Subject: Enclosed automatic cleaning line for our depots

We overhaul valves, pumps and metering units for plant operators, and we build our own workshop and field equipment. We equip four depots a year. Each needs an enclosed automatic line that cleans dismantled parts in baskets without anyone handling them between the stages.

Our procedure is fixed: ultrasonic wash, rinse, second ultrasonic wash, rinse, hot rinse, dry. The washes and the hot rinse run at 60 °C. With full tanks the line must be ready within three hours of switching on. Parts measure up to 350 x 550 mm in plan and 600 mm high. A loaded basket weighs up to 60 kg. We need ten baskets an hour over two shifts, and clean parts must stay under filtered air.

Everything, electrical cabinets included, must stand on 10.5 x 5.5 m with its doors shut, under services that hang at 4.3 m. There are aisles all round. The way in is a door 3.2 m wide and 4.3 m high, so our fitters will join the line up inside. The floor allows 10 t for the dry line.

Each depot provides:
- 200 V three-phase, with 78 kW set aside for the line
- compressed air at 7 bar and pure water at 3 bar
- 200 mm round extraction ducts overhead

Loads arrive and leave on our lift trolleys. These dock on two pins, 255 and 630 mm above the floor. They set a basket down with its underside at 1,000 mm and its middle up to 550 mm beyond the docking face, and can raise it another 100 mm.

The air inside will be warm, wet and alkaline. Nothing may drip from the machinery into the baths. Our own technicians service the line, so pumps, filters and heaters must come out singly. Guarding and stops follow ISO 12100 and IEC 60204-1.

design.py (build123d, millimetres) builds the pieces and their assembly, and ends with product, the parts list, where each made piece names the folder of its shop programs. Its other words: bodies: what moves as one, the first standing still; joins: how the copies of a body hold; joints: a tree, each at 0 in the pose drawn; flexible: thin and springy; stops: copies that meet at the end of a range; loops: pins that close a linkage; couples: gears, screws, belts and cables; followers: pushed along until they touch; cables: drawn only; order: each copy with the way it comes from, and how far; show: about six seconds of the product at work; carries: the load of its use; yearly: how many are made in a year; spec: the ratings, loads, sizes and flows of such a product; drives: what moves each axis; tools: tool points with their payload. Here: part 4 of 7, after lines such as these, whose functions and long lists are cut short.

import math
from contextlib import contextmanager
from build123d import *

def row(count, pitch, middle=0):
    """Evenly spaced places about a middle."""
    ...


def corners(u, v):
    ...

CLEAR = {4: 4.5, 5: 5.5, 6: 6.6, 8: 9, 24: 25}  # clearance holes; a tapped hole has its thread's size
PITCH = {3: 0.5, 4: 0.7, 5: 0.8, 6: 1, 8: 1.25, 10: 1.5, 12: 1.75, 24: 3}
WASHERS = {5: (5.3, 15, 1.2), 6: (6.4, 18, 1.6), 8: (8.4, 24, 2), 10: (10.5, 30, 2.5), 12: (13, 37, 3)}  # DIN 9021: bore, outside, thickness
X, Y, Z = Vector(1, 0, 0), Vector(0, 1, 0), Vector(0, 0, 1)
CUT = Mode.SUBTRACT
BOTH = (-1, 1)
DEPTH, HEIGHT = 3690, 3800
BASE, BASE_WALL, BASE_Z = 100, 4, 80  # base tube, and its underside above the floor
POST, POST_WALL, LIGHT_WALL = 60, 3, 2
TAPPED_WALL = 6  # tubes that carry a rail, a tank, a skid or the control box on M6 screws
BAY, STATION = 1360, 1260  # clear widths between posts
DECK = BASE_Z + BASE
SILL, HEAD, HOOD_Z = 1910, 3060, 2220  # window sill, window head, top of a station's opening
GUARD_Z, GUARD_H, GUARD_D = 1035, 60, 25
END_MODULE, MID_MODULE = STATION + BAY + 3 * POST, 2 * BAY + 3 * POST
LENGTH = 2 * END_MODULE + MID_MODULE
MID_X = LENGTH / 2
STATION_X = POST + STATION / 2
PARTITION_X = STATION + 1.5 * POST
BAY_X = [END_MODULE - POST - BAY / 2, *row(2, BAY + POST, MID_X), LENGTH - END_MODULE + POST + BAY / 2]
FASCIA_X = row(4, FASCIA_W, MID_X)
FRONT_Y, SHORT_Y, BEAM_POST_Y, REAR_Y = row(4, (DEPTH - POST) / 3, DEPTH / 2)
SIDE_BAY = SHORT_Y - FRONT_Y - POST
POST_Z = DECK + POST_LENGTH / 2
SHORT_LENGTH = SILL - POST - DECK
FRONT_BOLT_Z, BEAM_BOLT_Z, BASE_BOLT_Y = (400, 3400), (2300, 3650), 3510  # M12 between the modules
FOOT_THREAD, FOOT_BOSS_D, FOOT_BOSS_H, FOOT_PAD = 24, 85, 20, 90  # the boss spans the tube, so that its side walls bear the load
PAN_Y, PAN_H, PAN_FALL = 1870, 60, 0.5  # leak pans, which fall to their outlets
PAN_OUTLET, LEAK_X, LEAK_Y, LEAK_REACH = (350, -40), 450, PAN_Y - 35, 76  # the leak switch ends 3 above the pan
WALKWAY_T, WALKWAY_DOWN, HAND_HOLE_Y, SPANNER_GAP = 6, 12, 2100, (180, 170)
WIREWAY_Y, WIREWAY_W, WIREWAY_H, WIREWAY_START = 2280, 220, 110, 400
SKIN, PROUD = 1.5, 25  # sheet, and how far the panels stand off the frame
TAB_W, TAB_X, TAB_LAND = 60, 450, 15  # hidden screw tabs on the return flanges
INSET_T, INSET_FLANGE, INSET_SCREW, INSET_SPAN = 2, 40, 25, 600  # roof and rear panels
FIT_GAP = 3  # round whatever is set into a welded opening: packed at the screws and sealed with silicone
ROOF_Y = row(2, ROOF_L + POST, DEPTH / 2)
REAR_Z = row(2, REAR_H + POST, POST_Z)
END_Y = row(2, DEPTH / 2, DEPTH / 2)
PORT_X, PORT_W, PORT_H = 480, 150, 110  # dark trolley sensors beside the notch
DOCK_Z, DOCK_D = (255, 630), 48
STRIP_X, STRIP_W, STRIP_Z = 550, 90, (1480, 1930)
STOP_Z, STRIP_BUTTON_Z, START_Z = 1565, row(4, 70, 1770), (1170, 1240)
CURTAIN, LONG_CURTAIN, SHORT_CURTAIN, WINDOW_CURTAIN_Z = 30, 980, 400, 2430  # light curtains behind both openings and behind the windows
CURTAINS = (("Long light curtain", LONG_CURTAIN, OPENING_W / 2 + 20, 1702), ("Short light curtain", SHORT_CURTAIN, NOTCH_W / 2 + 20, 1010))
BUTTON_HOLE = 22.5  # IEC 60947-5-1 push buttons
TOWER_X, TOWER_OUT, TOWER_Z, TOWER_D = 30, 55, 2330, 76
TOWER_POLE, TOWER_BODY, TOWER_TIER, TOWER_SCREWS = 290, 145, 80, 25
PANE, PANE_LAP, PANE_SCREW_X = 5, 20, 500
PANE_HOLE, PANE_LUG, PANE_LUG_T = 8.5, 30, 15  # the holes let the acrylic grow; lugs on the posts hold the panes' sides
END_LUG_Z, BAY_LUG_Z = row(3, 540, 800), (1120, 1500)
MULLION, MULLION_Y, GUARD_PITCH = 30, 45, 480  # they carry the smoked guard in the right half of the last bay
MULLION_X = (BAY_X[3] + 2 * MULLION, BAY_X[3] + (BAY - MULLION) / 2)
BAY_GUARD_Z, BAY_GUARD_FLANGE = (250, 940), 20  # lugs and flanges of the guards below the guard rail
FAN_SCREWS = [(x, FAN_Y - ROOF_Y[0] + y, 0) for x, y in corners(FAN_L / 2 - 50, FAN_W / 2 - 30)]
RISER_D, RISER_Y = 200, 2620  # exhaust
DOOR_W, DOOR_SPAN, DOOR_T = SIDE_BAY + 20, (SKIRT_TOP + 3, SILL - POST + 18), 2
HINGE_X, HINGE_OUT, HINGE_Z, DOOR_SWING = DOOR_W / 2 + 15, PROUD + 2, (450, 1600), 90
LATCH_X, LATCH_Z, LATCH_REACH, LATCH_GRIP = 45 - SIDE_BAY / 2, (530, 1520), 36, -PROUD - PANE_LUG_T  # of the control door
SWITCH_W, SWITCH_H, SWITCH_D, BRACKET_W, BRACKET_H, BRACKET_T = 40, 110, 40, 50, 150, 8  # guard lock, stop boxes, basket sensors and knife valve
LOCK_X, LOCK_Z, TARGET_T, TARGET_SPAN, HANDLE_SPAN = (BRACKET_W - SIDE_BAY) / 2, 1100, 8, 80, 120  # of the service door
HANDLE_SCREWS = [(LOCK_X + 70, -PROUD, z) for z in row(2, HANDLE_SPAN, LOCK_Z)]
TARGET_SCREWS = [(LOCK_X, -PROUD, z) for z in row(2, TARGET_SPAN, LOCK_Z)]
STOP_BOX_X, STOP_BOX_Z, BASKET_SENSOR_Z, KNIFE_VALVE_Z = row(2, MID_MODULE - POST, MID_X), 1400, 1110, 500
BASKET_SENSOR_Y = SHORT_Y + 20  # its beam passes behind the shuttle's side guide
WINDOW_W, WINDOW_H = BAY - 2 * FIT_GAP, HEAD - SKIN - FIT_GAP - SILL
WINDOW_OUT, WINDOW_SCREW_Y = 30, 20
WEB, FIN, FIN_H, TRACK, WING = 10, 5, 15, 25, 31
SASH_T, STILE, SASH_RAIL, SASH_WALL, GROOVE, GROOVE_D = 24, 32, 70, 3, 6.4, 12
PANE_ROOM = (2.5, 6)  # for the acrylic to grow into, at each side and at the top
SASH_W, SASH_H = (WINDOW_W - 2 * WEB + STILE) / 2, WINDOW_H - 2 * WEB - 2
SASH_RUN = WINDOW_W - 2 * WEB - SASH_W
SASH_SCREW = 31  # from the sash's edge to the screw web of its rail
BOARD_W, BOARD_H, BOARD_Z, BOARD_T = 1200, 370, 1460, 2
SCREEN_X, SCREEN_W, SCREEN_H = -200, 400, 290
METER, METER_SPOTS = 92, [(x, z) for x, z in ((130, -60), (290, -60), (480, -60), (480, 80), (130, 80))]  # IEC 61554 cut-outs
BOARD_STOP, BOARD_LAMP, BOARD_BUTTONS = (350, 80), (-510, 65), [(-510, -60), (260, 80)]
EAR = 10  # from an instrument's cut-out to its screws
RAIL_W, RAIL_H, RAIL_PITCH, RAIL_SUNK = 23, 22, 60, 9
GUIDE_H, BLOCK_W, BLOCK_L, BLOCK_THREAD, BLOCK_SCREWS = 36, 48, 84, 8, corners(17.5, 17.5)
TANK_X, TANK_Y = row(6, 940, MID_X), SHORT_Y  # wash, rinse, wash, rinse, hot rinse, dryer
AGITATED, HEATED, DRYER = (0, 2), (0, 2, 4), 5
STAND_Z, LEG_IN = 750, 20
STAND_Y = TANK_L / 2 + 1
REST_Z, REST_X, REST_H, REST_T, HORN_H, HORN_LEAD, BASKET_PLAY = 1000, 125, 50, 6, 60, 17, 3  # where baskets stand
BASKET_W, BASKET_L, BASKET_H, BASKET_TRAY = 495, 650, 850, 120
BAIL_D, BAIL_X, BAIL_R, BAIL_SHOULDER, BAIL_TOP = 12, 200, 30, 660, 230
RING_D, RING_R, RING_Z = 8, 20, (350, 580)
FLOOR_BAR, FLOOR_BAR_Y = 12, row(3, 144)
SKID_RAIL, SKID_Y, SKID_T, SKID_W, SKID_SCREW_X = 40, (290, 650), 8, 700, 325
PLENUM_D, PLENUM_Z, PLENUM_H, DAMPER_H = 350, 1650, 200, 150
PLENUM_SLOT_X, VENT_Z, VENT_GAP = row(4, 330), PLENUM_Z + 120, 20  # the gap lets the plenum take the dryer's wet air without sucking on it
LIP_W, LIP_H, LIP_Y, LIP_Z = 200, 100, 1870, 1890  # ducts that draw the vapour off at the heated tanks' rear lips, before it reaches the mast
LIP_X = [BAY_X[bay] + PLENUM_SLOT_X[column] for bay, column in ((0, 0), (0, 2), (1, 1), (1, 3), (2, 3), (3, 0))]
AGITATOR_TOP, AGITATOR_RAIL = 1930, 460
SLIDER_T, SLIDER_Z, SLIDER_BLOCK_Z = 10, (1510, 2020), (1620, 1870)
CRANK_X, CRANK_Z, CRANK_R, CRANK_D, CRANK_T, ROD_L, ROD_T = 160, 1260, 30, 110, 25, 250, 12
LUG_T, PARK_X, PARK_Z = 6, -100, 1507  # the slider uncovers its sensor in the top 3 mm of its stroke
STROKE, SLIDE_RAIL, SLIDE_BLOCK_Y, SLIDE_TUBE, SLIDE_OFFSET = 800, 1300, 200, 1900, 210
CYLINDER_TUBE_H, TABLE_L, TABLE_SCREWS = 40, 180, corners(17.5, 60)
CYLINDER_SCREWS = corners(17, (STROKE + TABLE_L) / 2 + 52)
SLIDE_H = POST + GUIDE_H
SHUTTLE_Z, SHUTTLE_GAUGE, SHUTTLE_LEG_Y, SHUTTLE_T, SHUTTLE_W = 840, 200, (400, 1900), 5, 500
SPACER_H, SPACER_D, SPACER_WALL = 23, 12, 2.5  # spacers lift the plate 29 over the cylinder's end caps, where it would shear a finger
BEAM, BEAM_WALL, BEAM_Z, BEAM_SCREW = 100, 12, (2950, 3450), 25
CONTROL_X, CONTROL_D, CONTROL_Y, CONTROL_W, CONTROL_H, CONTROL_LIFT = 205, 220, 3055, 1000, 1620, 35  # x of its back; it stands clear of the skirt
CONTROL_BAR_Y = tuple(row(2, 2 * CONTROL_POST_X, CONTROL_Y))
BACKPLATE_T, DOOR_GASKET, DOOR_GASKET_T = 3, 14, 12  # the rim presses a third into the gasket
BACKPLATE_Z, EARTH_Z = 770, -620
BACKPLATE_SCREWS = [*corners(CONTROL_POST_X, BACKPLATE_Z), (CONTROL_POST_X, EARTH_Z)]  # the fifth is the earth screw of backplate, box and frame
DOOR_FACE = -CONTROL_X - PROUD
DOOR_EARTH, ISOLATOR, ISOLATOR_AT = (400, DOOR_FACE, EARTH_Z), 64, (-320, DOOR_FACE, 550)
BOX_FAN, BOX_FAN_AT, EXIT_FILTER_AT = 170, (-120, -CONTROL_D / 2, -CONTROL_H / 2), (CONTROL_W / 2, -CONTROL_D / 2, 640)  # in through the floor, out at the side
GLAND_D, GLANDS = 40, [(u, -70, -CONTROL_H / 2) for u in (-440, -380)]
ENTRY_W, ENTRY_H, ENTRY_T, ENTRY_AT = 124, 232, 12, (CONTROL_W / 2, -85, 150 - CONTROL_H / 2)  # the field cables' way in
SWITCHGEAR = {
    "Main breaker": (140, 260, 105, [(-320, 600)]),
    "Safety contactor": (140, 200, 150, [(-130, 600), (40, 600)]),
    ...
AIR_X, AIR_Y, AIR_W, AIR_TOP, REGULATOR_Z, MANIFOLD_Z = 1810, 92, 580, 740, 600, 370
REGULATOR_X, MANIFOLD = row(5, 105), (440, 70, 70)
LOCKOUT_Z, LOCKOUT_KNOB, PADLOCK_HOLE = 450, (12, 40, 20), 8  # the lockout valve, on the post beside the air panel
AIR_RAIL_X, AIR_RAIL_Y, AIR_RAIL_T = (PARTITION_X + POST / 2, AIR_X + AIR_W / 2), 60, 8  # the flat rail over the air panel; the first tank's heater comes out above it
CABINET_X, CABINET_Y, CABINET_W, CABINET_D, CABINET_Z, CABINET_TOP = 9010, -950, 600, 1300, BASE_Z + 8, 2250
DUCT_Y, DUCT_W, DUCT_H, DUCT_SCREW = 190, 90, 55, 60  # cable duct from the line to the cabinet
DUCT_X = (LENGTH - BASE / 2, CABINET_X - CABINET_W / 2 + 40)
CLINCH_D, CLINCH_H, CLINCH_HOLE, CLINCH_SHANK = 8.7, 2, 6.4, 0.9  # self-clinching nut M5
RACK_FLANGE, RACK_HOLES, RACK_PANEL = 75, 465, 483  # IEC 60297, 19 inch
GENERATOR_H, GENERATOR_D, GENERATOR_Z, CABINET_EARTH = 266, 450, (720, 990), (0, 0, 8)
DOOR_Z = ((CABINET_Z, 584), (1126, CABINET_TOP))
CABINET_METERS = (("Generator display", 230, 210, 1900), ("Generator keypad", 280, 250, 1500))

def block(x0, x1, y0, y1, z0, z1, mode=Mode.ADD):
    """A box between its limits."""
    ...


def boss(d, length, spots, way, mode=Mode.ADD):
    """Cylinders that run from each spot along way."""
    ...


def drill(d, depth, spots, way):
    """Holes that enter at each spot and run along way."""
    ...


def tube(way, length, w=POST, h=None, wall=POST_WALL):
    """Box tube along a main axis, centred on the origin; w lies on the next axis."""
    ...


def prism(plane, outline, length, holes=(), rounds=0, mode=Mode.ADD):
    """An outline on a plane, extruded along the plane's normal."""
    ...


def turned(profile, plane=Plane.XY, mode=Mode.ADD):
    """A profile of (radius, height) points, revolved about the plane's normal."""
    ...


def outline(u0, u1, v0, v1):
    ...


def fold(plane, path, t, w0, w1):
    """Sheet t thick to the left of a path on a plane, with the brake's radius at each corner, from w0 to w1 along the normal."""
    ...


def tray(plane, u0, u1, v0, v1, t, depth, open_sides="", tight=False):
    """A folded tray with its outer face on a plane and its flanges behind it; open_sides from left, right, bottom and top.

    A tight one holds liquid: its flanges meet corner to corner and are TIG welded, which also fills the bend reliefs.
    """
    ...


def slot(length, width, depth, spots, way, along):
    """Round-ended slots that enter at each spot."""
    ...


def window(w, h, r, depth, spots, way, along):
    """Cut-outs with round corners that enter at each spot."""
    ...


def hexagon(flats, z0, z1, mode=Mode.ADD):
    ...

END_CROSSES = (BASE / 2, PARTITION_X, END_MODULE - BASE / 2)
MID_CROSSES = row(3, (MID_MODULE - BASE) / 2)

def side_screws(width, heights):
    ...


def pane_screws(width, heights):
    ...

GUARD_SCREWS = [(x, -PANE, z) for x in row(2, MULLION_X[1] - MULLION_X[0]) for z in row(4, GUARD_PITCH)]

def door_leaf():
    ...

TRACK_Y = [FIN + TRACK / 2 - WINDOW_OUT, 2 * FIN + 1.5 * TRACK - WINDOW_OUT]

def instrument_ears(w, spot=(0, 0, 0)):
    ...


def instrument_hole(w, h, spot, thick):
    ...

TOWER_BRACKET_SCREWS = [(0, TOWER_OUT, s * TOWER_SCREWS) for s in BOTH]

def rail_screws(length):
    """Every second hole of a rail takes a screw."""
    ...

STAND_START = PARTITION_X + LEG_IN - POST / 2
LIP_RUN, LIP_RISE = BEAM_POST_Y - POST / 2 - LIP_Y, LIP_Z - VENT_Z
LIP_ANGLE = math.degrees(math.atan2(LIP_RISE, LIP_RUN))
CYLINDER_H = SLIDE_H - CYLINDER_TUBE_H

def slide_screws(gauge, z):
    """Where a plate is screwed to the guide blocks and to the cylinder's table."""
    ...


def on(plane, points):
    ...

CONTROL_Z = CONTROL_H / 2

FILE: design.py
BOX_IN_DOOR = Pos(0, CONTROL_X, DECK + CONTROL_LIFT + CONTROL_Z)
BOX_VENTS = [Pos(BOX_FAN_AT) * Rot(90, 0, 0), Pos(EXIT_FILTER_AT) * Rot(0, 0, 90) * Rot(0, 90, 0)]
LATCH_SPOTS = [(LATCH_X, -PROUD, z) for z in LATCH_Z]


def ears(h, x=0, z=0):
    return [(x, 0, z + s * (h / 2 + 9)) for s in BOTH]


def make_switchgear(w, h, depth):
    """A unit with a fixing ear above and below, terminal steps and a face."""
    with BuildPart() as unit:
        block(-w / 2, w / 2, -3, 0, -h / 2 - 18, h / 2 + 18)
        block(-w / 2, w / 2, -0.75 * depth, 0, -h / 2, h / 2)
        block(-w / 2, w / 2, -depth, 0, -0.32 * h, 0.32 * h)
        drill(CLEAR[5], 3, ears(h), -Y)
    return unit.part


def make_control_box():
    """Welded tight; with its gasketed door and filtered vents it is IP54."""
    with BuildPart() as box:
        tray(Plane((0, 0, 0), x_dir=-X, z_dir=Y), -CONTROL_W / 2, CONTROL_W / 2, -CONTROL_Z, CONTROL_Z, 2, CONTROL_D, tight=True)
        drill(CLEAR[6], 2, [(x, 0, z) for x, z in BACKPLATE_SCREWS], -Y)
        drill(GLAND_D + 0.5, 2, GLANDS, Z)
        window(ENTRY_W, ENTRY_H, 6, 2, [ENTRY_AT], -X, Y)
        drill(CLEAR[5], 2, [Vector(ENTRY_AT) + spot for spot in ears(ENTRY_H)], -X)
        for place in BOX_VENTS:
            wall = Plane(place)
            window(BOX_FAN, BOX_FAN, 1, 2, [wall.origin], wall.y_dir, wall.x_dir)
            drill(CLEAR[4], 2, [wall.from_local_coords(spot) for spot in instrument_ears(BOX_FAN)], wall.y_dir)
    return box.part


def make_backplate():
    with BuildPart() as plate:
        prism(Plane.XZ, corners(CONTROL_W / 2 - 25, CONTROL_Z - 25), BACKPLATE_T, rounds=5)
        drill(CLEAR[6], BACKPLATE_T, [(x, 0, z) for x, z in BACKPLATE_SCREWS], -Y)
        drill(5, BACKPLATE_T, [spot for _, h, _, places in SWITCHGEAR.values() for x, z in places for spot in ears(h, x, z)], -Y)
    return plate.part


def make_control_door():
    """It fills the bay, and so is a part of the end wall."""
    with BuildPart() as door:
        door_leaf()
        instrument_hole(ISOLATOR, ISOLATOR, (BOX_IN_DOOR * Pos(ISOLATOR_AT)).position, DOOR_T)
        drill(CLEAR[6], DOOR_T, [(BOX_IN_DOOR * Pos(DOOR_EARTH)).position], Y)
        drill(BUTTON_HOLE, DOOR_T, LATCH_SPOTS, Y)
    return door.part


def make_door_gasket():
    u, v = CONTROL_W / 2 - 1, CONTROL_Z - 1
    with BuildPart() as gasket:
        prism(Plane.XZ.offset(-DOOR_GASKET_T), corners(u + DOOR_GASKET / 2, v + DOOR_GASKET / 2), DOOR_GASKET_T, [corners(u - DOOR_GASKET / 2, v - DOOR_GASKET / 2)])
    return gasket.part


def make_control_post():
    with BuildPart() as post:
        tube(Z, CONTROL_H + CONTROL_LIFT, wall=TAPPED_WALL)
        drill(6, TAPPED_WALL, [(-POST / 2, 0, z + CONTROL_LIFT / 2) for z in (-BACKPLATE_Z, EARTH_Z, BACKPLATE_Z)], X)
    return post.part


def make_isolator_handle():
    """Its shaft reaches the main breaker's face."""
    with BuildPart() as handle:
        block(-ISOLATOR / 2 - 2 * EAR, ISOLATOR / 2 + 2 * EAR, 0, 12, -ISOLATOR / 2 - 4, ISOLATOR / 2 + 4)
        block(1 - ISOLATOR / 2, ISOLATOR / 2 - 1, -8, 0, 1 - ISOLATOR / 2, ISOLATOR / 2 - 1)
        block(-9, 9, -40, -8, -30, 30)
        boss(8, -DOOR_FACE - DOOR_T - 2 - BACKPLATE_T - SWITCHGEAR["Main breaker"][2], [(0, 0, 0)], Y)
        drill(4, 12, instrument_ears(ISOLATOR), Y)
    return handle.part


def make_entry_frame():
    with BuildPart() as frame:
        prism(Plane.YZ, corners(ENTRY_W / 2 + 12, ENTRY_H / 2 + 18), ENTRY_T, rounds=8)
        window(ENTRY_W - 4, ENTRY_H - 4, 6, ENTRY_T, [(0, 0, 0)], X, Y)
        drill(5, ENTRY_T, ears(ENTRY_H), X)
    return frame.part


def make_cable_gland():
    with BuildPart() as gland:
        turned([(0, -14), (GLAND_D / 2, -14), (GLAND_D / 2, 0), (24, 0), (24, 24), (19, 32), (0, 32)])
        hexagon(50, 0, 8)
        drill(32, 46, [(0, 0, -14)], Z)
    return gland.part


# ================================================================ Air panel

REGULATOR_H = 60


def make_air_panel():
    with BuildPart() as panel:
        prism(Plane.XZ, outline(-AIR_W / 2, AIR_W / 2, DECK, AIR_TOP), BACKPLATE_T, rounds=3)
        drill(5, BACKPLATE_T, [spot for x in REGULATOR_X for spot in instrument_ears(REGULATOR_H, (x, 0, REGULATOR_Z))] + ears(MANIFOLD[1], 0, MANIFOLD_Z), -Y)
    return panel.part


def make_air_rail():
    with BuildPart() as rail:
        Box(AIR_RAIL_X[1] - AIR_RAIL_X[0], BASE, AIR_RAIL_T)
    return rail.part


def make_regulator():
    with BuildPart() as unit:
        block(-50, 50, -3, 0, -15, 15)
        block(-28, 28, -58, 0, -28, 28)
        turned([(0, -135), (12, -135), (24, -115), (24, 0), (20, 0), (20, 55), (23, 55), (23, 95), (0, 95)], Plane((0, -30, 0)))
        boss(42, 18, [(0, -58, 0)], -Y)
        drill(CLEAR[5], 3, instrument_ears(REGULATOR_H), -Y)
    return unit.part


def make_lockout_valve():
    w, h, depth = LOCKOUT_KNOB
    with BuildPart() as valve:
        add(make_switchgear(SWITCH_W, SWITCH_H, SWITCH_D))
        block(-w / 2, w / 2, -SWITCH_D - depth, -SWITCH_D, -h / 2, h / 2)
        drill(PADLOCK_HOLE, w, [(-w / 2, -SWITCH_D - depth / 2, 0)], X)
    return valve.part


def make_valve_manifold():
    w, h, depth = MANIFOLD
    with BuildPart() as manifold:
        block(-w / 2, w / 2, -3, 0, -h / 2 - 18, h / 2 + 18)
        block(-w / 2, w / 2, -30, 0, -h / 2, h / 2)
        for x in row(20, 21):
            block(x - 8, x + 8, -depth, -30, -h / 2 + 3, h / 2 - 3)
        drill(CLEAR[5], 3, ears(h), -Y)
    return manifold.part


# ================================================================ Generator cabinet: its front is at y = 0

GENERATOR_SCREWS = [(x, 0, z) for x, z in corners(RACK_HOLES / 2, GENERATOR_H / 2 - 38)]


def cabinet_door_screws(z0, z1):
    return [(s * RACK_HOLES / 2, 0, z) for s in BOTH for z in (z0 + 60, z1 - 60)]


def make_clinch_nut():
    """Its knurled shank is squeezed into the sheet before the sheet is painted."""
    with BuildPart() as nut:
        with BuildSketch():
            Circle(CLINCH_D / 2)
        extrude(amount=CLINCH_H)
        with BuildSketch():
            Circle(CLINCH_HOLE / 2)
        extrude(amount=-CLINCH_SHANK)
        drill(5, CLINCH_H + CLINCH_SHANK, [(0, 0, -CLINCH_SHANK)], Z)
    return nut.part


def make_cabinet_side():
    """The left side, with a rack flange at the front and at the rear; turned round, the right."""
    half, middle = CABINET_W / 2, CABINET_D / 2
    holes = [z for span in DOOR_Z for _, _, z in cabinet_door_screws(*span)[:2]] + [z + v for z in GENERATOR_Z for v in row(2, GENERATOR_H - 76)]
    with BuildPart() as side:
        fold(Plane.XY, [(RACK_FLANGE - half, middle), (-half, middle), (-half, -middle), (RACK_FLANGE - half, -middle)], 2, CABINET_Z, CABINET_TOP)
        drill(CLINCH_HOLE, CABINET_D, [(-RACK_HOLES / 2, -middle, z) for z in holes], Y)
    return side.part


CABINET_FEET = corners(CABINET_W / 2 - 60, CABINET_D / 2 - 40)


def make_cabinet_floor():
    with BuildPart() as floor:
        prism(Plane.XY, corners(CABINET_W / 2, CABINET_D / 2), 8, rounds=4)
        drill(12, 8, on(Plane.XY, CABINET_FEET), Z)
        drill(6, 8, [CABINET_EARTH], -Z)
        y = DUCT_Y - CABINET_Y - CABINET_D / 2
        window(120, DUCT_W - 10, 20, 8, [(DUCT_X[1] - CABINET_X + 100, y, 0)], Z, X)
        drill(5, 8, [(DUCT_X[1] - CABINET_X, y + s * DUCT_SCREW, 0) for s in BOTH], Z)
    return floor.part


DUCT_SCREWS = [(x, DUCT_Y + s * DUCT_SCREW, BASE_Z - 2) for x in DUCT_X for s in BOTH]

def make_cable_duct():
    """Carries the transducer leads and the cabinet's cables from under the base into the cabinet's floor."""
    side, end, low = DUCT_W / 2, DUCT_SCREW + 12, BASE_Z - DUCT_H
    with BuildPart() as duct:
        fold(Plane.YZ.shift_origin((0, DUCT_Y, 0)), [(-end, BASE_Z - 2), (-side, BASE_Z - 2), (-side, low), (side, low), (side, BASE_Z - 2), (end, BASE_Z - 2)], 2, DUCT_X[0] - 120, DUCT_X[1] + 180)
        block(LENGTH - 10, LENGTH + PROUD + 10, DUCT_Y - end, DUCT_Y + end, BASE_Z - 12, BASE_Z, CUT)
        drill(CLEAR[5], 2, DUCT_SCREWS, Z)
    return duct.part


def make_generator_shelf():
    half = CABINET_W / 2 - 2
    with BuildPart() as shelf:
        fold(Plane.XZ, [(half, -40), (half, 0), (-half, 0), (-half, -40)], 2, 10 - GENERATOR_D, -30)
    return shelf.part


def make_cabinet_roof():
    with BuildPart() as roof:
        prism(Plane.XY, corners(CABINET_W / 2, CABINET_D / 2), 2, rounds=4)
    return roof.part


def make_cabinet_back():
    with BuildPart() as back:
        prism(Plane.XZ, outline(8 - CABINET_W / 2, CABINET_W / 2 - 8, CABINET_Z, CABINET_TOP), 2, rounds=3)
        drill(CLEAR[5], 2, [spot for span in DOOR_Z for spot in cabinet_door_screws(*span)], -Y)
        slot(300, 10, 2, [(0, 0, z) for middle in (GENERATOR_Z[0], CABINET_TOP - 300) for z in row(12, 25, middle)], -Y, X)
    return back.part


def make_cabinet_door(upper):
    with BuildPart() as door:
        prism(Plane.XZ, outline(8 - CABINET_W / 2, CABINET_W / 2 - 8, *DOOR_Z[upper]), 2, rounds=3)
        drill(CLEAR[5], 2, cabinet_door_screws(*DOOR_Z[upper]), -Y)
        for _, w, h, z in CABINET_METERS if upper else ():
            instrument_hole(w, h, (-60, -2, z), 2)
    return door.part


def make_generator():
    with BuildPart() as chassis:
        block(-RACK_PANEL / 2, RACK_PANEL / 2, -4, 0, -GENERATOR_H / 2, GENERATOR_H / 2)
        block(-218, 218, 0, GENERATOR_D, 4 - GENERATOR_H / 2, GENERATOR_H / 2 - 4)
        for x in row(6, 71):
            block(x - 33, x + 33, -12, -4, 12 - GENERATOR_H / 2, GENERATOR_H / 2 - 12)
        boss(24, 12, [(x, -12, 50) for x in row(6, 71)], -Y)
        drill(CLEAR[6], 4, GENERATOR_SCREWS, -Y)
    return chassis.part


def make_cabinet_foot():
    with BuildPart() as foot:
        turned([(0, 0), (30, 0), (30, 15), (20, 45), (6, 45), (6, CABINET_Z + 20), (0, CABINET_Z + 20)])
    return foot.part


# ================================================================ Places, joins and order of assembly

# Screws on the robot, the agitators and the slides go in with medium thread-locker. Tube frames, tanks and pipes are TIG welded.

PLACES, BODIES, JOINS, ORDER = {}, {"frame": []}, [], []
_steps = [ORDER]


def copy(piece, place, body="frame", **joins):
    """Notes one copy with its body and its joins (weld=[...], press=[...]), and gives its name."""
    PLACES.setdefault(piece, []).append(place)
    name = f"{piece}-{len(PLACES[piece])}"
    BODIES.setdefault(body, []).append(name)
    JOINS.extend([name, other, kind] for kind, others in joins.items() for other in others)
    return name


def step(names, way, travel=150, **how):
    """One step of the order: the copies come from way, or along a list of moves."""
    moves = {"path": [list(move) for move in way]} if isinstance(way, list) else {"from": list(way), "travel": travel}
    _steps[-1].append({"put": names, **moves, **how})


def put(piece, place, way=Z, body="frame", travel=150, **joins):
    name = copy(piece, place, body, **joins)
    step([name], way, travel)
    return name


def fasten(piece, spots, way, body="frame", place=Location(), travel=None, path=None):
    """Screws or nuts whose heads bear at each spot and point along way."""
    seats = [place * Plane(spot, z_dir=way).location for spot in spots]
    names = [copy(piece, seat, body) for seat in seats]
    length = piece.rpartition("x")[2]
    step(names, path or Plane(seats[0]).z_dir, travel or (int(length) + 5 if length.isdigit() else 30))
    return names


def washers(d, spots, way, body="frame", place=Location()):
    """Lays a large washer on each spot; gives the spots on top of them."""
    fasten(f"Washer M{d}", spots, way, body, place, 20)
    return [Vector(spot) + way * WASHERS[d][2] for spot in spots]


@contextmanager
def group(name, way, travel=150, **how):
    """What is built aside and then comes in as one."""
    _steps.append([])
    yield
    steps = _steps.pop()
    _steps[-1].append({"group": name, "steps": steps})
    step(["@" + name], way, travel, **how)


def copies(name, piece):
    return [place * piece for place in PLACES[name]]


def made(material, finish, *names):
    return {name: {"folder": name.lower().replace(" ", "_"), "material": material, "finish": finish, **({"threads": TAPPED[name]} if name in TAPPED else {})} for name in names}


def bought(what, finish, grams, *threads, material="steel"):
    return {"bought": what, "finish": finish, "material": material, "grams": grams, "threads": [thread for each in threads for thread in each]}


def threads(d, depth, spots, way, male=False, pitch=None):
    return [{"male": male, "d": d, "pitch": pitch or PITCH[d], "from": list(Vector(spot)), "to": list(Vector(spot) + way * depth)} for spot in spots]


def slide(name, on, moves, at, axis, low, high):
    return {"name": name, "type": "slide", "on": on, "moves": moves, "at": list(at), "axis": list(axis), "range": [low, high]}


def hinge(name, on, moves, at, axis):
    return {"name": name, "type": "hinge", "on": on, "moves": moves, "at": list(at), "axis": list(axis)}


JOINTS, STOPS, COUPLES, LOOPS, FOLLOWERS, DRIVES = [], [], [], [], [], []
HALF_TURN = Rot(0, 0, 180)
SLOPED_PAN = Pos(0, BASE, DECK - PAN_H) * Rot(-PAN_FALL, 0, 0) * Pos(0, PAN_Y - BASE - 0.5, 0)
PAN_X = [(PARTITION_X + END_MODULE - BASE / 2) / 2, *row(2, MID_CROSSES[2], MID_X), LENGTH - (PARTITION_X + END_MODULE - BASE / 2) / 2]


def on_wall(hand, y):
    """A place on the load end's wall (hand 1) or on the unload end's, with its -y outward."""
    return Pos(0 if hand > 0 else LENGTH, y, 0) * Rot(0, 0, -90 * hand)


CONTROL_DOOR, SERVICE_DOOR = on_wall(1, CONTROL_Y), on_wall(-1, CONTROL_Y)
# where the units with two ears stand, each on its bracket
GUARD_LOCK = SERVICE_DOOR * Pos(LOCK_X, DOOR_T - PROUD + TARGET_T + SWITCH_D, LOCK_Z)
STOP_BOXES = [Pos(x, BEAM_POST_Y + POST / 2 + BRACKET_T, STOP_BOX_Z) * HALF_TURN for x in STOP_BOX_X]
BASKET_SENSORS = {hand: on_wall(hand, BASKET_SENSOR_Y) * Pos(0, PARTITION_X - POST / 2 - BRACKET_T, BASKET_SENSOR_Z) for hand in BOTH}
KNIFE_VALVE = Pos(LENGTH - PARTITION_X - LEG_IN, TANK_Y - STAND_Y - POST / 2 - BRACKET_T, KNIFE_VALVE_Z)
LOCKOUT_VALVE = Pos(PARTITION_X + POST / 2 + BRACKET_T, FRONT_Y, LOCKOUT_Z) * Rot(0, 0, 90)


def on_bracket(piece, place, *onward):
    name = put(piece, place, [Plane(place).y_dir * -60, *onward])
    fasten("Button screw M5x10", [Vector(spot) - Y * 3 for spot in ears(SWITCH_H)], -Y, place=place)
    return name


def pane_lugs(place, width, heights, posts):
    """The posts stand at the place's -x and +x."""
    step([copy("Pane lug", place * Pos(spot), weld=[posts[spot[0] > 0]]) for spot in side_screws(width, heights)], -Plane(place).y_dir, 40)


def fasten_pane(place, width, heights, thick=PANE):
    fasten("Button screw M5x12", washers(5, [Vector(spot) - Y * thick for spot in pane_screws(width, heights)], -Y, place=place), -Y, place=place)


def hinge_pins(place, post):
    """Gives the post and the pins welded to it."""
    pins = [copy("Hinge pin", place * Pos(HINGE_X, -HINGE_OUT, z), weld=[post]) for z in HINGE_Z]
    step(pins, -Plane(place).y_dir)
    return post, pins


@contextmanager
def door(name, leaf, place, post, pins, way, **more):
    """Opens the group in which a door is fitted out. It is hung on its pins standing open."""
    hinges = [place * Pos(HINGE_X, -HINGE_OUT, z) for z in HINGE_Z]
    JOINTS.append({**hinge(name, "frame", name, hinges[0].position, Z), "range": [0, DOOR_SWING], "lifts_off": True, "holds_by": "hand", **more})
    with group(name, [Z * 40, way * 300], turn={"at": list(hinges[0].position), "axis": list(Z), "angle": DOOR_SWING}):
        sheet = put(leaf, place, body=name)
        knuckles = [copy("Hinge knuckle", seat, name, weld=[sheet]) for seat in hinges]
        step(knuckles, way)
        yield sheet
    STOPS.extend([{"joint": name, "at": 0, "between": [sheet, post]}, {"joint": name, "at": DOOR_SWING, "between": [knuckles[0], pins[0]]}])


def frame_module(number):
    """Welds one of the three modules; the unload module is the load module mirrored end for end."""
    middle, hand = number == 1, -1 if number == 2 else 1
    centre = (END_MODULE / 2, MID_X, LENGTH - END_MODULE / 2)[number]
    turn = HALF_TURN if hand < 0 else Location()
    length = MID_MODULE if middle else END_MODULE
    cross_x = [centre + x for x in MID_CROSSES] if middle else [centre + hand * (x - length / 2) for x in END_CROSSES]
    post_x = [cross_x[0] - hand * (BASE - POST) / 2, cross_x[1], cross_x[2] + hand * (BASE - POST) / 2]
    base_z = BASE_Z + BASE / 2

    front = put("Middle base" if middle else "End base", Pos(centre, BASE / 2, base_z) * turn)
    crosses = [put("Base cross" if middle or i else "End cross", Pos(x, DEPTH / 2, base_z), weld=[front]) for i, x in enumerate(cross_x)]
    rear = put("Middle base" if middle else "End base", Pos(centre, DEPTH - BASE / 2, base_z) * turn, Y, weld=crosses)
    feet = [(x, y, under) for x, cross in zip(cross_x, crosses) for y, under in ((BASE / 2, front), (DEPTH / 2, cross), (DEPTH - BASE / 2, rear))]
    step([copy("Foot boss", Pos(x, y, BASE_Z - FOOT_BOSS_H), weld=[under]) for x, y, under in feet], -Z, 40)
    for i in (0, 1) if middle else (1,):
        x = (cross_x[i] + cross_x[i + 1]) / 2
        with group(f"pan at {x:.0f}", Z):
            pan = put("Leak pan", Pos(x, 0, 0) * SLOPED_PAN, weld=[front, *crosses[i:i + 2]])
            put("Drain elbow", Pos(x, 0, 0) * SLOPED_PAN * Pos(*PAN_OUTLET), -Z, weld=[pan])
        bar = put("Bay bar", Pos(x, PAN_Y + BASE / 2, base_z), weld=crosses[i:i + 2])
        put("Sensor lug", Pos(x + LEAK_X, LEAK_Y - PARK_X, DECK) * Plane((0, 0, 0), x_dir=Y, z_dir=X).location, weld=[bar])
        put("Leak switch", Pos(x + LEAK_X, LEAK_Y, DECK + LUG_T), travel=90)
        put("Walkway", Pos(x, 0, DECK - WALKWAY_DOWN), weld=[bar, rear, *crosses[i:i + 2]])
        for tank in AGITATED:
            if abs(TANK_X[tank] - x) < BAY / 2:
                agitator_post(TANK_X[tank], bar)
    if middle:
        for i, x in enumerate(row(2, MID_MODULE / 2, centre)):
            put("Middle wireway", Pos(x, WIREWAY_Y, DECK), weld=crosses[i:i + 2])
    else:
        put("End wireway", Pos(centre + hand * WIREWAY_START / 2, WIREWAY_Y, DECK), weld=crosses[1:])
    stands(centre, hand, middle, cross_x, crosses)
    if number == 0:
        air = put("Air panel", Pos(AIR_X, AIR_Y, 0), weld=[front])
    if not middle:
        put("Stand leg", Pos(centre + hand * (STATION_X - length / 2), FRONT_Y, (DECK + STAND_Z - POST) / 2), weld=[front])
        shuttle_table(centre + hand * (STATION_X - length / 2), (cross_x[0] + cross_x[1]) / 2, crosses[:2], hand)

    kinds = ("Joint", "Front", "Joint") if middle else ("Front", "Partition", "Joint")
    fronts = [put(f"{kind} post", Pos(x, FRONT_Y, POST_Z), weld=[front]) for x, kind in zip(post_x, kinds)]
    beams = [put("Beam post", Pos(x, BEAM_POST_Y, POST_Z), weld=[cross]) for x, cross in zip(post_x, crosses)]
    for i in (0, 2) if middle else (2,):
        bolted = [("Post sleeve", post_x[i], FRONT_Y, z, fronts[i]) for z in FRONT_BOLT_Z] + [("Post sleeve", post_x[i], BEAM_POST_Y, z, beams[i]) for z in BEAM_BOLT_Z]
        bolted.append(("Base sleeve", cross_x[i], BASE_BOLT_Y, base_z, crosses[i]))
        step([copy(piece, Pos(x, y, z) * Rot(0, 90, 0), weld=[host]) for piece, x, y, z, host in bolted], X * hand * (i - 1))
    step([copy("Post sleeve", Pos(x, BEAM_POST_Y, z + s * BEAM_SCREW) * FACING_FRONT, weld=[post]) for x, post in zip(post_x, beams) for z in BEAM_Z for s in BOTH], -Y)
    rears = [put("Rear post", Pos(x, REAR_Y, POST_Z), weld=[rear]) for x in post_x]
    for i in (0, 1):
        x = (post_x[i] + post_x[i + 1]) / 2
        if middle or i:
            sill, _ = [put("Window rail", Pos(x, FRONT_Y, z) * Rot(0, over, 0), -Y, weld=fronts[i:i + 2]) for z, over in ((SILL - POST / 2, 0), (HEAD + POST / 2, 180))]
            for u in MULLION_X if number == 2 else ():
                put("Mullion", Pos(u, MULLION_Y, DECK + SHORT_LENGTH / 2), -Y, weld=[front, sill])
            if number == 0:
                put("Air rail", Pos(sum(AIR_RAIL_X) / 2, AIR_RAIL_Y, AIR_TOP + AIR_RAIL_T / 2), -Y, weld=[fronts[i], air])
            put("Bay rail", Pos(x, REAR_Y, POST_Z), Y, weld=rears[i:i + 2])
            pane_lugs(Pos(x, 0, 0), BAY, BAY_GUARD_Z + BAY_LUG_Z, fronts[i:i + 2][::hand])
            put("Guard rail", Pos(FASCIA_X[BAY_X.index(x)], -GUARD_D / 2, GUARD_Z), -Y, weld=fronts[i:i + 2])
            exhaust(x, beams[i:i + 2])
        else:
            put("Station rail", Pos(x, FRONT_Y, HOOD_Z + POST / 2), -Y, weld=fronts[:2])
            put("Station rail", Pos(x, REAR_Y, POST_Z), Y, weld=rears[:2])
    if not middle:
        shorts = [put("Short post", Pos(x, SHORT_Y, DECK + SHORT_LENGTH / 2), weld=[cross]) for x, cross in zip(post_x[:2], crosses)]
        rails = [put(name, Pos(post_x[i], SHORT_Y, SILL - POST / 2), weld=[fronts[i], shorts[i], beams[i]]) for i, name in enumerate(("Long side rail", "Partition rail"))]
        put("Short side rail", Pos(post_x[0], (BEAM_POST_Y + REAR_Y) / 2, SILL - POST / 2), weld=[beams[0], rears[0]])
        for piece, y, post in zip(("Front partition", "Rear partition"), row(2, SIDE_BAY + POST, SHORT_Y), (fronts[1], beams[1])):
            put(piece, Pos(post_x[1] - hand * POST / 3, y, DECK), X * -hand, weld=[post, shorts[1], rails[1]])
        for y, posts in zip(row(2, SIDE_BAY + POST, SHORT_Y), ((fronts[0], shorts[0]), (shorts[0], beams[0]))):
            pane_lugs(on_wall(hand, y), SIDE_BAY, END_LUG_Z, posts[::-hand])
        put("Switch bracket", BASKET_SENSORS[hand], X * -hand, weld=shorts[1:])
        if hand > 0:
            put("Switch bracket", LOCKOUT_VALVE, -Y, weld=fronts[1:2])
            hung = hinge_pins(CONTROL_DOOR, beams[0])
            step([copy("Pane lug", CONTROL_DOOR * Pos((PANE_LUG - SIDE_BAY) / 2, 0, z), weld=rears[:1]) for z in LATCH_Z], -X, 40)
        else:
            hung = hinge_pins(SERVICE_DOOR, rears[0])
            put("Switch bracket", GUARD_LOCK, X, weld=beams[:1])
    else:
        hung = None
        step([copy("Switch bracket", place, weld=[post]) for place, post in zip(STOP_BOXES, beams[::2])], Y)
    tops = [put("Middle top rail" if middle else "End top rail", Pos(centre, y, HEIGHT - POST / 2) * turn, weld=posts) for y, posts in ((FRONT_Y, fronts), (REAR_Y, rears))]
    roofs = [put("Roof rail", Pos(x, DEPTH / 2, HEIGHT - POST / 2), weld=[*tops, post]) for x, post in zip(post_x, beams)]
    for i in (0, 1):
        put("Bay rail" if middle or i else "Station rail", Pos((post_x[i] + post_x[i + 1]) / 2, DEPTH / 2, HEIGHT - POST / 2), weld=roofs[i:i + 2])
    fasten("Foot nut", [(x, y, BASE_Z - FOOT_BOSS_H) for x, y, _ in feet], -Z)
    step([copy("Foot", Pos(x, y, 0)) for x, y, _ in feet], -Z, 90)
    return hung


def frame():
    """Gives the posts and pins that the two doors hang on. The seams between the modules are sealed with silicone on site, so that a spill runs off into a pan."""
    posts = []
    for number, way in ((1, Z), (0, -X), (2, X)):
        with group(f"module {number + 1}", way):
            posts.append(frame_module(number))
    for x in (END_MODULE, LENGTH - END_MODULE):
        bolts = [(FRONT_Y, z) for z in FRONT_BOLT_Z] + [(BEAM_POST_Y, z) for z in BEAM_BOLT_Z]
        for bolt, tube_w, spots in (("Bolt M12x140", POST, bolts), ("Bolt M12x220", BASE, [(BASE_BOLT_Y, BASE_Z + BASE / 2)])):
            heads, nuts = [washers(12, [(x + s * tube_w, y, z) for y, z in spots], X * s) for s in BOTH]
            fasten(bolt, heads, -X)
            fasten("Nut M12", nuts, X)
    return posts[1:]


def tab_screws(place, y, z, way):
    fasten("Button screw M5x10", [(s * TAB_X, y, z) for s in BOTH], way, place=place)


def panel_buttons(piece, spots, thick, place, nut="Button nut"):
    """Round parts that a ring nut holds in a sheet whose face lies at each spot."""
    names = fasten(piece, spots, -Y, place=place, travel=50)
    fasten(nut, [Vector(spot) + Y * thick for spot in spots], Y, place=place, travel=50)
    return names


def instrument(piece, w, spot, thick, place, body="frame"):
    name = put(piece, place * Pos(Vector(spot) + Y * thick), Plane(place).y_dir, body)
    fasten("Button screw M4x10", instrument_ears(w, spot), -Y, body, place)
    return name


def roof_and_rear():
    spans = [(STATION_X, STATION), *[(x, BAY) for x in BAY_X], (LENGTH - STATION_X, STATION)]

    def flange_screws(spots, inward):
        for s in BOTH:
            seats = [Vector(x + s * width / 2, y, z) for x, width in spans for y, z in spots]
            fasten("Packer", seats, X * -s, path=[inward])
            fasten("Button screw M5x10", [seat - X * s * (FIT_GAP + INSET_T) for seat in seats], X * -s, path=[X * -s * 40, inward])

    for x, width in spans:
        place = Pos(x, ROOF_Y[0], HEIGHT)
        with group(f"fan roof at {x:.0f}", Z, 300):
            put("Bay fan roof" if width == BAY else "Station fan roof", place)
            put("Filter fan", place * Pos(0, 0, -INSET_T), -Z)
            fasten("Button screw M6x16", washers(6, FAN_SCREWS, Z, place=place), Z, place=place)
        put("Duct roof" if width == BAY else "Plain roof", Pos(x, ROOF_Y[1], HEIGHT))
    flange_screws([(y + k * INSET_SPAN, HEIGHT - INSET_SCREW) for y in ROOF_Y for k in BOTH], -Z * 50)
    for x, width in spans:
        for z in REAR_Z:
            put("Bay rear panel" if width == BAY else "Station rear panel", Pos(x, DEPTH, z) * Rot(-90, 0, 0), Y)
    flange_screws([(DEPTH - INSET_SCREW, z + k * INSET_SPAN) for z in REAR_Z for k in BOTH], -Y * 70)


def end_wall(hand):
    for y in END_Y:
        place = on_wall(hand, y)
        put("End skirt", place, X * -hand)
        tab_screws(place, BASE / 2, BASE_Z - SKIN, -Z)
        with group(f"end panel {hand} {y:.0f}", X * -hand):
            lower = put("Lower end panel", place)
            put("Upper end panel", place, weld=[lower])
        tab_screws(place, POST / 2, HEIGHT + SKIN, Z)
        tab_screws(place, POST / 2, SILL + SKIN, Z)
    for y in row(2, SIDE_BAY + POST, SHORT_Y):
        put("End pane", on_wall(hand, y), X * -hand)
        fasten_pane(on_wall(hand, y), SIDE_BAY, END_LUG_Z)


def service_door(post, pins):
    """Its lock holds it until every axis stands; from inside it can be pushed open. Two stop boxes face the walkway."""
    name = "service door"
    for place in STOP_BOXES:
        on_bracket("Stop box", place)
    lock = on_bracket("Guard lock", GUARD_LOCK)
    with door(name, "Service door", SERVICE_DOOR, post, pins, X):
        put("Door handle", SERVICE_DOOR * Pos(HANDLE_SCREWS[0]) * Pos(0, 0, HANDLE_SPAN / 2), X, name)
        fasten("Button screw M5x10", [Vector(spot) + Y * DOOR_T for spot in HANDLE_SCREWS], Y, name, SERVICE_DOOR)
        target = put("Lock target", SERVICE_DOOR * Pos(LOCK_X, DOOR_T - PROUD, LOCK_Z), -X, name)
        fasten("Button screw M5x8", TARGET_SCREWS, -Y, name, SERVICE_DOOR)
    STOPS.append({"joint": name, "at": 0, "between": [target, lock]})


def station_front(hand, name):
    place = Pos(MID_X - hand * (MID_X - STATION_X), 0, 0)
    tower = place * Pos(hand * (TOWER_X - STATION_X), -PROUD - TOWER_OUT, TOWER_Z)
    with group(f"{name} hood", -Y):
        put(f"{name} hood", place)
        lenses = [copy(f"{colour} lens", tower * Pos(0, 0, TOWER_POLE + TOWER_BODY + i * TOWER_TIER)) for i, colour in enumerate(("Green", "Amber", "Red"))]
        step([copy("Tower pole", tower), copy("Tower body", tower * Pos(0, 0, TOWER_POLE)), *lenses], -Y)
        fasten("Button screw M5x10", [Vector(spot) + Y * SKIN for spot in TOWER_BRACKET_SCREWS], Y, place=tower)
    tab_screws(place, POST / 2, HEIGHT + SKIN, Z)
    with group(f"{name} panel", -Y):
        put(f"{name} panel", place)
        put("Button strip", place * Pos(hand * STRIP_X, -PROUD, 0), -Y)
        panel_buttons("Stop button", [(hand * STRIP_X, -PROUD - SKIN, STOP_Z)], 2 * SKIN, place)
        panel_buttons("Black button", [(hand * STRIP_X, -PROUD - SKIN, z) for z in STRIP_BUTTON_Z], 2 * SKIN, place)
        panel_buttons("White button", [(hand * STRIP_X, -PROUD, z) for z in START_Z], SKIN, place)
        panel_buttons("Dock socket", [(0, -PROUD, z) for z in DOCK_Z], SKIN, place, "Socket nut")
        for s in BOTH:
            instrument("Trolley sensor", PORT_W, (s * PORT_X, -PROUD, GUARD_Z), SKIN, place)
        for piece, h, x, z in CURTAINS:
            step([copy(piece, place * Pos(s * x, SKIN - PROUD, z)) for s in BOTH], Y)
            spots = [Vector(spot) - Y * PROUD for s in BOTH for spot in ears(h, s * x, z)]
            fasten("Button screw M5x10", spots, -Y, place=place)
            fasten("Nut M5", [spot + Y * (SKIN + 3) for spot in spots], Y, place=place)
    tab_screws(place, POST / 2, HOOD_Z - 2 * SKIN, -Z)
    tab_screws(place, BASE / 2, BASE_Z - SKIN, -Z)


def sash(body, place, way):
    with group(body, way):
        put("Sash rail", place * Pos(0, 0, -SASH_H / 2), body=body)
        put("Sash pane", place * Pos(0, 0, -PANE_ROOM[1] / 2), body=body)
        put("Sash rail", place * Pos(0, 0, SASH_H / 2) * Rot(0, 180, 0), body=body)
        stiles = []
        for s in BOTH:
            stiles.append(put("Sash stile", place * Pos(s * SASH_W / 2, 0, 0) * Rot(0, 90 + 90 * s, 0), X * s, body))
            fasten("Sunk screw M4x45", [(s * SASH_W / 2, 0, k * (SASH_H / 2 - SASH_SCREW)) for k in BOTH], X * s, body, place)
            put("Sash pull", place * Pos(s * (SASH_W - STILE) / 2, -SASH_T / 2, 0), -Y, body, 20, glue=stiles[-1:])
    return stiles


def sliding_window(number, x):
    place = Pos(x, 0, SILL + WINDOW_H / 2)
    with group(f"window {number}", -Y):
        put("Window track", Pos(x, 0, SILL))
        sashes = []
        for s, side, y in ((1, "outer", TRACK_Y[0]), (-1, "inner", TRACK_Y[1])):
            body, at = f"{side} sash {number}", (x + s * SASH_RUN / 2, y, SILL + WEB + SASH_H / 2)
            sashes.append((s, body, sash(body, Pos(*at), Z)))
            JOINTS.append(slide(body, "frame", body, at, X * -s, 0, SASH_RUN))
        put("Window track", Pos(x, 0, SILL + WINDOW_H) * Rot(0, 180, 0))
        for i, k in enumerate(BOTH):
            jamb = put("Window jamb", place * Pos(k * WINDOW_W / 2, 0, 0) * Rot(0, 90 + 90 * k, 0), X * k)
            fasten("Sunk screw M4x25", [(k * WINDOW_W / 2, TRACK_Y[1], s * (WINDOW_H - WEB) / 2) for s in BOTH], X * k, place=place)
            STOPS.extend({"joint": body, "at": 0 if s == k else SASH_RUN, "between": [stiles[i], jamb]} for s, body, stiles in sashes)
    fasten("Packer", [(x + s * TAB_X, WINDOW_SCREW_Y, SILL + WINDOW_H) for s in BOTH], Z, path=[Y * 70])
    for s in BOTH:
        fasten("Cap screw M5x16", [(x + s * TAB_X, WINDOW_SCREW_Y, HEAD + POST_WALL)], Z, path=[Z * 75, Y * 100, -X * (s * TAB_X + 300), -Z * 1800])
    fasten("Cap screw M5x12", [(x + s * TAB_X, WINDOW_SCREW_Y, SILL - POST_WALL) for s in BOTH], -Z, travel=75)


def instrument_board(x):
    place = Pos(x, -BOARD_T - PROUD, BOARD_Z)
    with group("instrument panel", -Y, 250):
        wall = put("Instrument wall", Pos(x, 0, 0))
        put("Instrument panel", place, -Y, weld=[wall])
        instrument("Touch screen", SCREEN_W, (SCREEN_X, 0, 0), SKIN, place)
        for u, v in METER_SPOTS:
            instrument("Temperature controller", METER, (u, 0, v), SKIN, place)
        for piece, spots in (("Stop button", [BOARD_STOP]), ("Alarm lamp", [BOARD_LAMP]), ("Black button", BOARD_BUTTONS)):
            panel_buttons(piece, [(u, 0, v) for u, v in spots], SKIN, place)
    fasten_pane(Pos(x, 0, 0), BAY, BAY_LUG_Z, BOARD_T)


def cladding():
    for x in (PARTITION_X, LENGTH - PARTITION_X):
        put("Long light curtain", Pos(x, POST, WINDOW_CURTAIN_Z), Y)
        fasten("Button screw M5x10", [Vector(spot) + Y * (POST + 3) for spot in ears(LONG_CURTAIN, x, WINDOW_CURTAIN_Z)], Y)
    guard = Pos(sum(MULLION_X) / 2, MULLION_Y - MULLION / 2, DECK + SHORT_LENGTH / 2)
    put("Smoked guard", guard, [-Y * 3, -X * 680, Y * 75, X * 300, Z * 2000])
    fasten("Button screw M5x12", GUARD_SCREWS, -Y, place=guard)
    roof_and_rear()
    for hand, name in ((1, "Load"), (-1, "Unload")):
        end_wall(hand)
        station_front(hand, name)
    for number, (x, bay) in enumerate(zip(FASCIA_X, BAY_X), 1):
        put("Front skirt", Pos(x, 0, 0), -Y)
        tab_screws(Pos(x, 0, 0), BASE / 2, BASE_Z - SKIN, -Z)
        put("Fascia", Pos(x, 0, 0), -Y)
        tab_screws(Pos(x, 0, 0), POST / 2, HEIGHT + SKIN, Z)
        sliding_window(number, bay)
        if number == 3:
            instrument_board(bay)
        else:
            put("Bay pane", Pos(bay, 0, 0), -Y)
            fasten_pane(Pos(bay, 0, 0), BAY, BAY_LUG_Z)
        place = Pos(bay, 0, 0)
        put("Valve bay guard" if number == 1 else "Bay guard", place, -Y)
        fasten("Button screw M5x12", washers(5, [Vector(spot) - Y * INSET_T for spot in side_screws(BAY, BAY_GUARD_Z)], -Y, place=place), -Y, place=place)


FACING_FRONT = Rot(90, 0, 0)  # a piece's z toward -y, its y up
UPRIGHT_RAIL = Plane((0, 0, 0), x_dir=Z, z_dir=-Y).location


def guide(piece, length, place, blocks, on, moves, screw="Cap screw M6x20"):
    """Screws a rail down and runs its blocks on from its end."""
    put(piece, place, Plane(place).z_dir, on, 60)
    fasten(screw, [(x, 0, RAIL_H - RAIL_SUNK) for x in rail_screws(length)], Z, on, place, 120)
    return [put("Guide block", place * Pos(x, 0, 0), Plane(place).x_dir, moves, length / 2 - x + BLOCK_L / 2 + 2) for x in sorted(blocks)]


def sensor(face, way, nut_at, body="frame", piece="Proximity sensor"):
    """A barrel sensor screwed in from way, with its lock nut nut_at behind its face."""
    name, = fasten(piece, [face], way, body, travel=65)
    fasten("Sensor nut", [Vector(face) + way * nut_at], way, body, travel=75 - nut_at)
    return name


def stands(centre, hand, middle, cross_x, crosses):
    inward = (BASE - POST) / 2
    legs_x = [cross_x[0] - inward, cross_x[1], cross_x[2] + inward] if middle else [cross_x[1] + hand * LEG_IN, cross_x[2] + hand * inward]
    under = crosses[-len(legs_x):]
    x = centre if middle else MID_X - hand * (MID_X - (STAND_START + END_MODULE) / 2)
    kind, turn = "Middle" if middle else "End", HALF_TURN if hand < 0 else Location()
    for y in SKID_Y:
        put(f"{kind} skid rail", Pos(x, y, DECK + SKID_RAIL / 2) * turn, weld=under)
    for y in row(2, 2 * STAND_Y, TANK_Y):
        legs = [put("Stand leg", Pos(u, y, (DECK + STAND_Z - POST) / 2), weld=[cross]) for u, cross in zip(legs_x, under)]
        put(f"{kind} stand rail", Pos(x, y, STAND_Z - POST / 2) * turn, weld=legs)
        if hand < 0 and y < TANK_Y:
            put("Switch bracket", KNIFE_VALVE, -Y, weld=legs[:1])


def agitator_post(x, bar):
    post = put("Agitator post", Pos(x, PAN_Y + BASE / 2, (DECK + AGITATOR_TOP) / 2), weld=[bar])
    put("Gearmotor plate", Pos(x + CRANK_X, PAN_Y + 2 * SLIDER_T, CRANK_Z) * FACING_FRONT, X, weld=[post])
    put("Sensor lug", Pos(x, PAN_Y + SLIDER_T, PARK_Z), -X, weld=[post])


def slide_tubes(place, gauge, under_rail, under_cylinder):
    for name, x, h, under in (("Rail tube", gauge, POST, under_rail), ("Cylinder tube", -gauge, CYLINDER_TUBE_H, under_cylinder)):
        put(name, place * Pos(x, SLIDE_OFFSET, h / 2), weld=under)


def shuttle_table(x, bar_x, crosses, hand):
    bars = [put("Station bar", Pos(bar_x, y, BASE_Z + BASE / 2), weld=crosses) for y in SHUTTLE_LEG_Y + (CONTROL_BAR_Y if hand > 0 else ())]
    for y, bar in zip(CONTROL_BAR_Y, bars[2:]):
        put("Control post", Pos(CONTROL_X + POST / 2, y, DECK + CONTROL_LIFT / 2 + CONTROL_Z), weld=[bar])
    legs = [[put("Table leg", Pos(x + s * SHUTTLE_GAUGE, y, (DECK + SHUTTLE_Z) / 2), weld=[bar]) for y, bar in zip(SHUTTLE_LEG_Y, bars)] for s in (1, -1)]
    slide_tubes(Pos(x, TANK_Y - STROKE / 2, SHUTTLE_Z), SHUTTLE_GAUGE, *legs)


def air_slide(name, place, gauge):
    """Rail and cylinder on their tubes; the carriage stands at the front end of its stroke. Gives the carriage's place."""
    back = Plane(place).y_dir.Y
    y = -back * STROKE / 2
    guide("Slide rail", SLIDE_RAIL, place * Pos(gauge, 0, POST) * Rot(0, 0, 90), row(2, 2 * SLIDE_BLOCK_Y, y), "frame", name)
    seat = place * Pos(-gauge, 0, CYLINDER_TUBE_H)
    unit = [copy("Rodless cylinder", seat), copy("Cylinder table", seat * Pos(0, y, 0), name)]
    step(unit, Z)
    fasten("Cap screw M6x16", [(u, v, 10) for u, v in CYLINDER_SCREWS], Z, place=seat)
    JOINTS.append(slide(name, "frame", name, (seat * Pos(0, y, CYLINDER_H)).position, Y, 0, STROKE))
    STOPS.extend({"joint": name, "at": end, "between": unit[::-1]} for end in (0, STROKE))
    DRIVES.append({"joint": name, "by": unit, "rated": 250, "peak": 294, "speed": 200})
    return place * Pos(0, y, SLIDE_H)


def basket(name, place, on, body="frame", way=Z):
    """Gives its tray and its bails."""
    with group(f"basket {name}", way, 1000):
        floor = put("Basket tray", place, body=body, rests=on)
        step([copy("Basket bar", place * Pos(0, y, SKIN), body, weld=[floor]) for y in FLOOR_BAR_Y], Z)
        bails = [put("Basket bail", place * Pos(s * BAIL_X, 0, 0), body=body, weld=[floor]) for s in BOTH]
        for z in RING_Z:
            put("Basket ring", place * Pos(0, 0, z), Z, body, BASKET_H - z + 10, weld=bails)
    return floor, bails


def shuttles():
    for name, x in (("load shuttle", STATION_X), ("unload shuttle", LENGTH - STATION_X)):
        place = air_slide(name, Pos(x, TANK_Y - STROKE / 2, SHUTTLE_Z), SHUTTLE_GAUGE)
        fasten("Spacer", slide_screws(SHUTTLE_GAUGE, SPACER_H / 2), Z, name, place)
        with group(name, Z):
            plate = put("Shuttle plate", place * Pos(0, 0, SPACER_H), body=name)
            cradles = [put("Shuttle cradle", Pos(x + s * REST_X, TANK_Y - STROKE, 0), body=name, weld=[plate]) for s in BOTH]
            basket_guides(Pos(x, TANK_Y - STROKE, 0), cradles, name, "Shuttle guide")
        fasten("Cap screw M6x35", slide_screws(SHUTTLE_GAUGE, SPACER_H + SHUTTLE_T), Z, name, place)
        on_bracket("Basket sensor", BASKET_SENSORS[1 if x == STATION_X else -1])
        if x == STATION_X:
            basket("to be loaded", Pos(x, TANK_Y - STROKE, REST_Z), cradles, name)

def exhaust(x, posts):
    place = Pos(x, BEAM_POST_Y - POST / 2, PLENUM_Z)
    plenum = put("Plenum", place, weld=posts)
    lid = put("Plenum lid", place * Pos(0, 0, PLENUM_H), weld=[plenum])
    damper = put("Damper", Pos(x, RISER_Y, PLENUM_Z + PLENUM_H + SKIN), weld=[lid])
    for u in LIP_X:
        if abs(u - x) < BAY / 2:
            put("Lip duct", Pos(u, LIP_Y + LIP_RUN / 2, VENT_Z + LIP_RISE / 2) * Rot(-LIP_ANGLE, 0, 0), weld=[plenum])
    put("Riser", Pos(x, RISER_Y, PLENUM_Z + PLENUM_H + SKIN + DAMPER_H), weld=[damper])
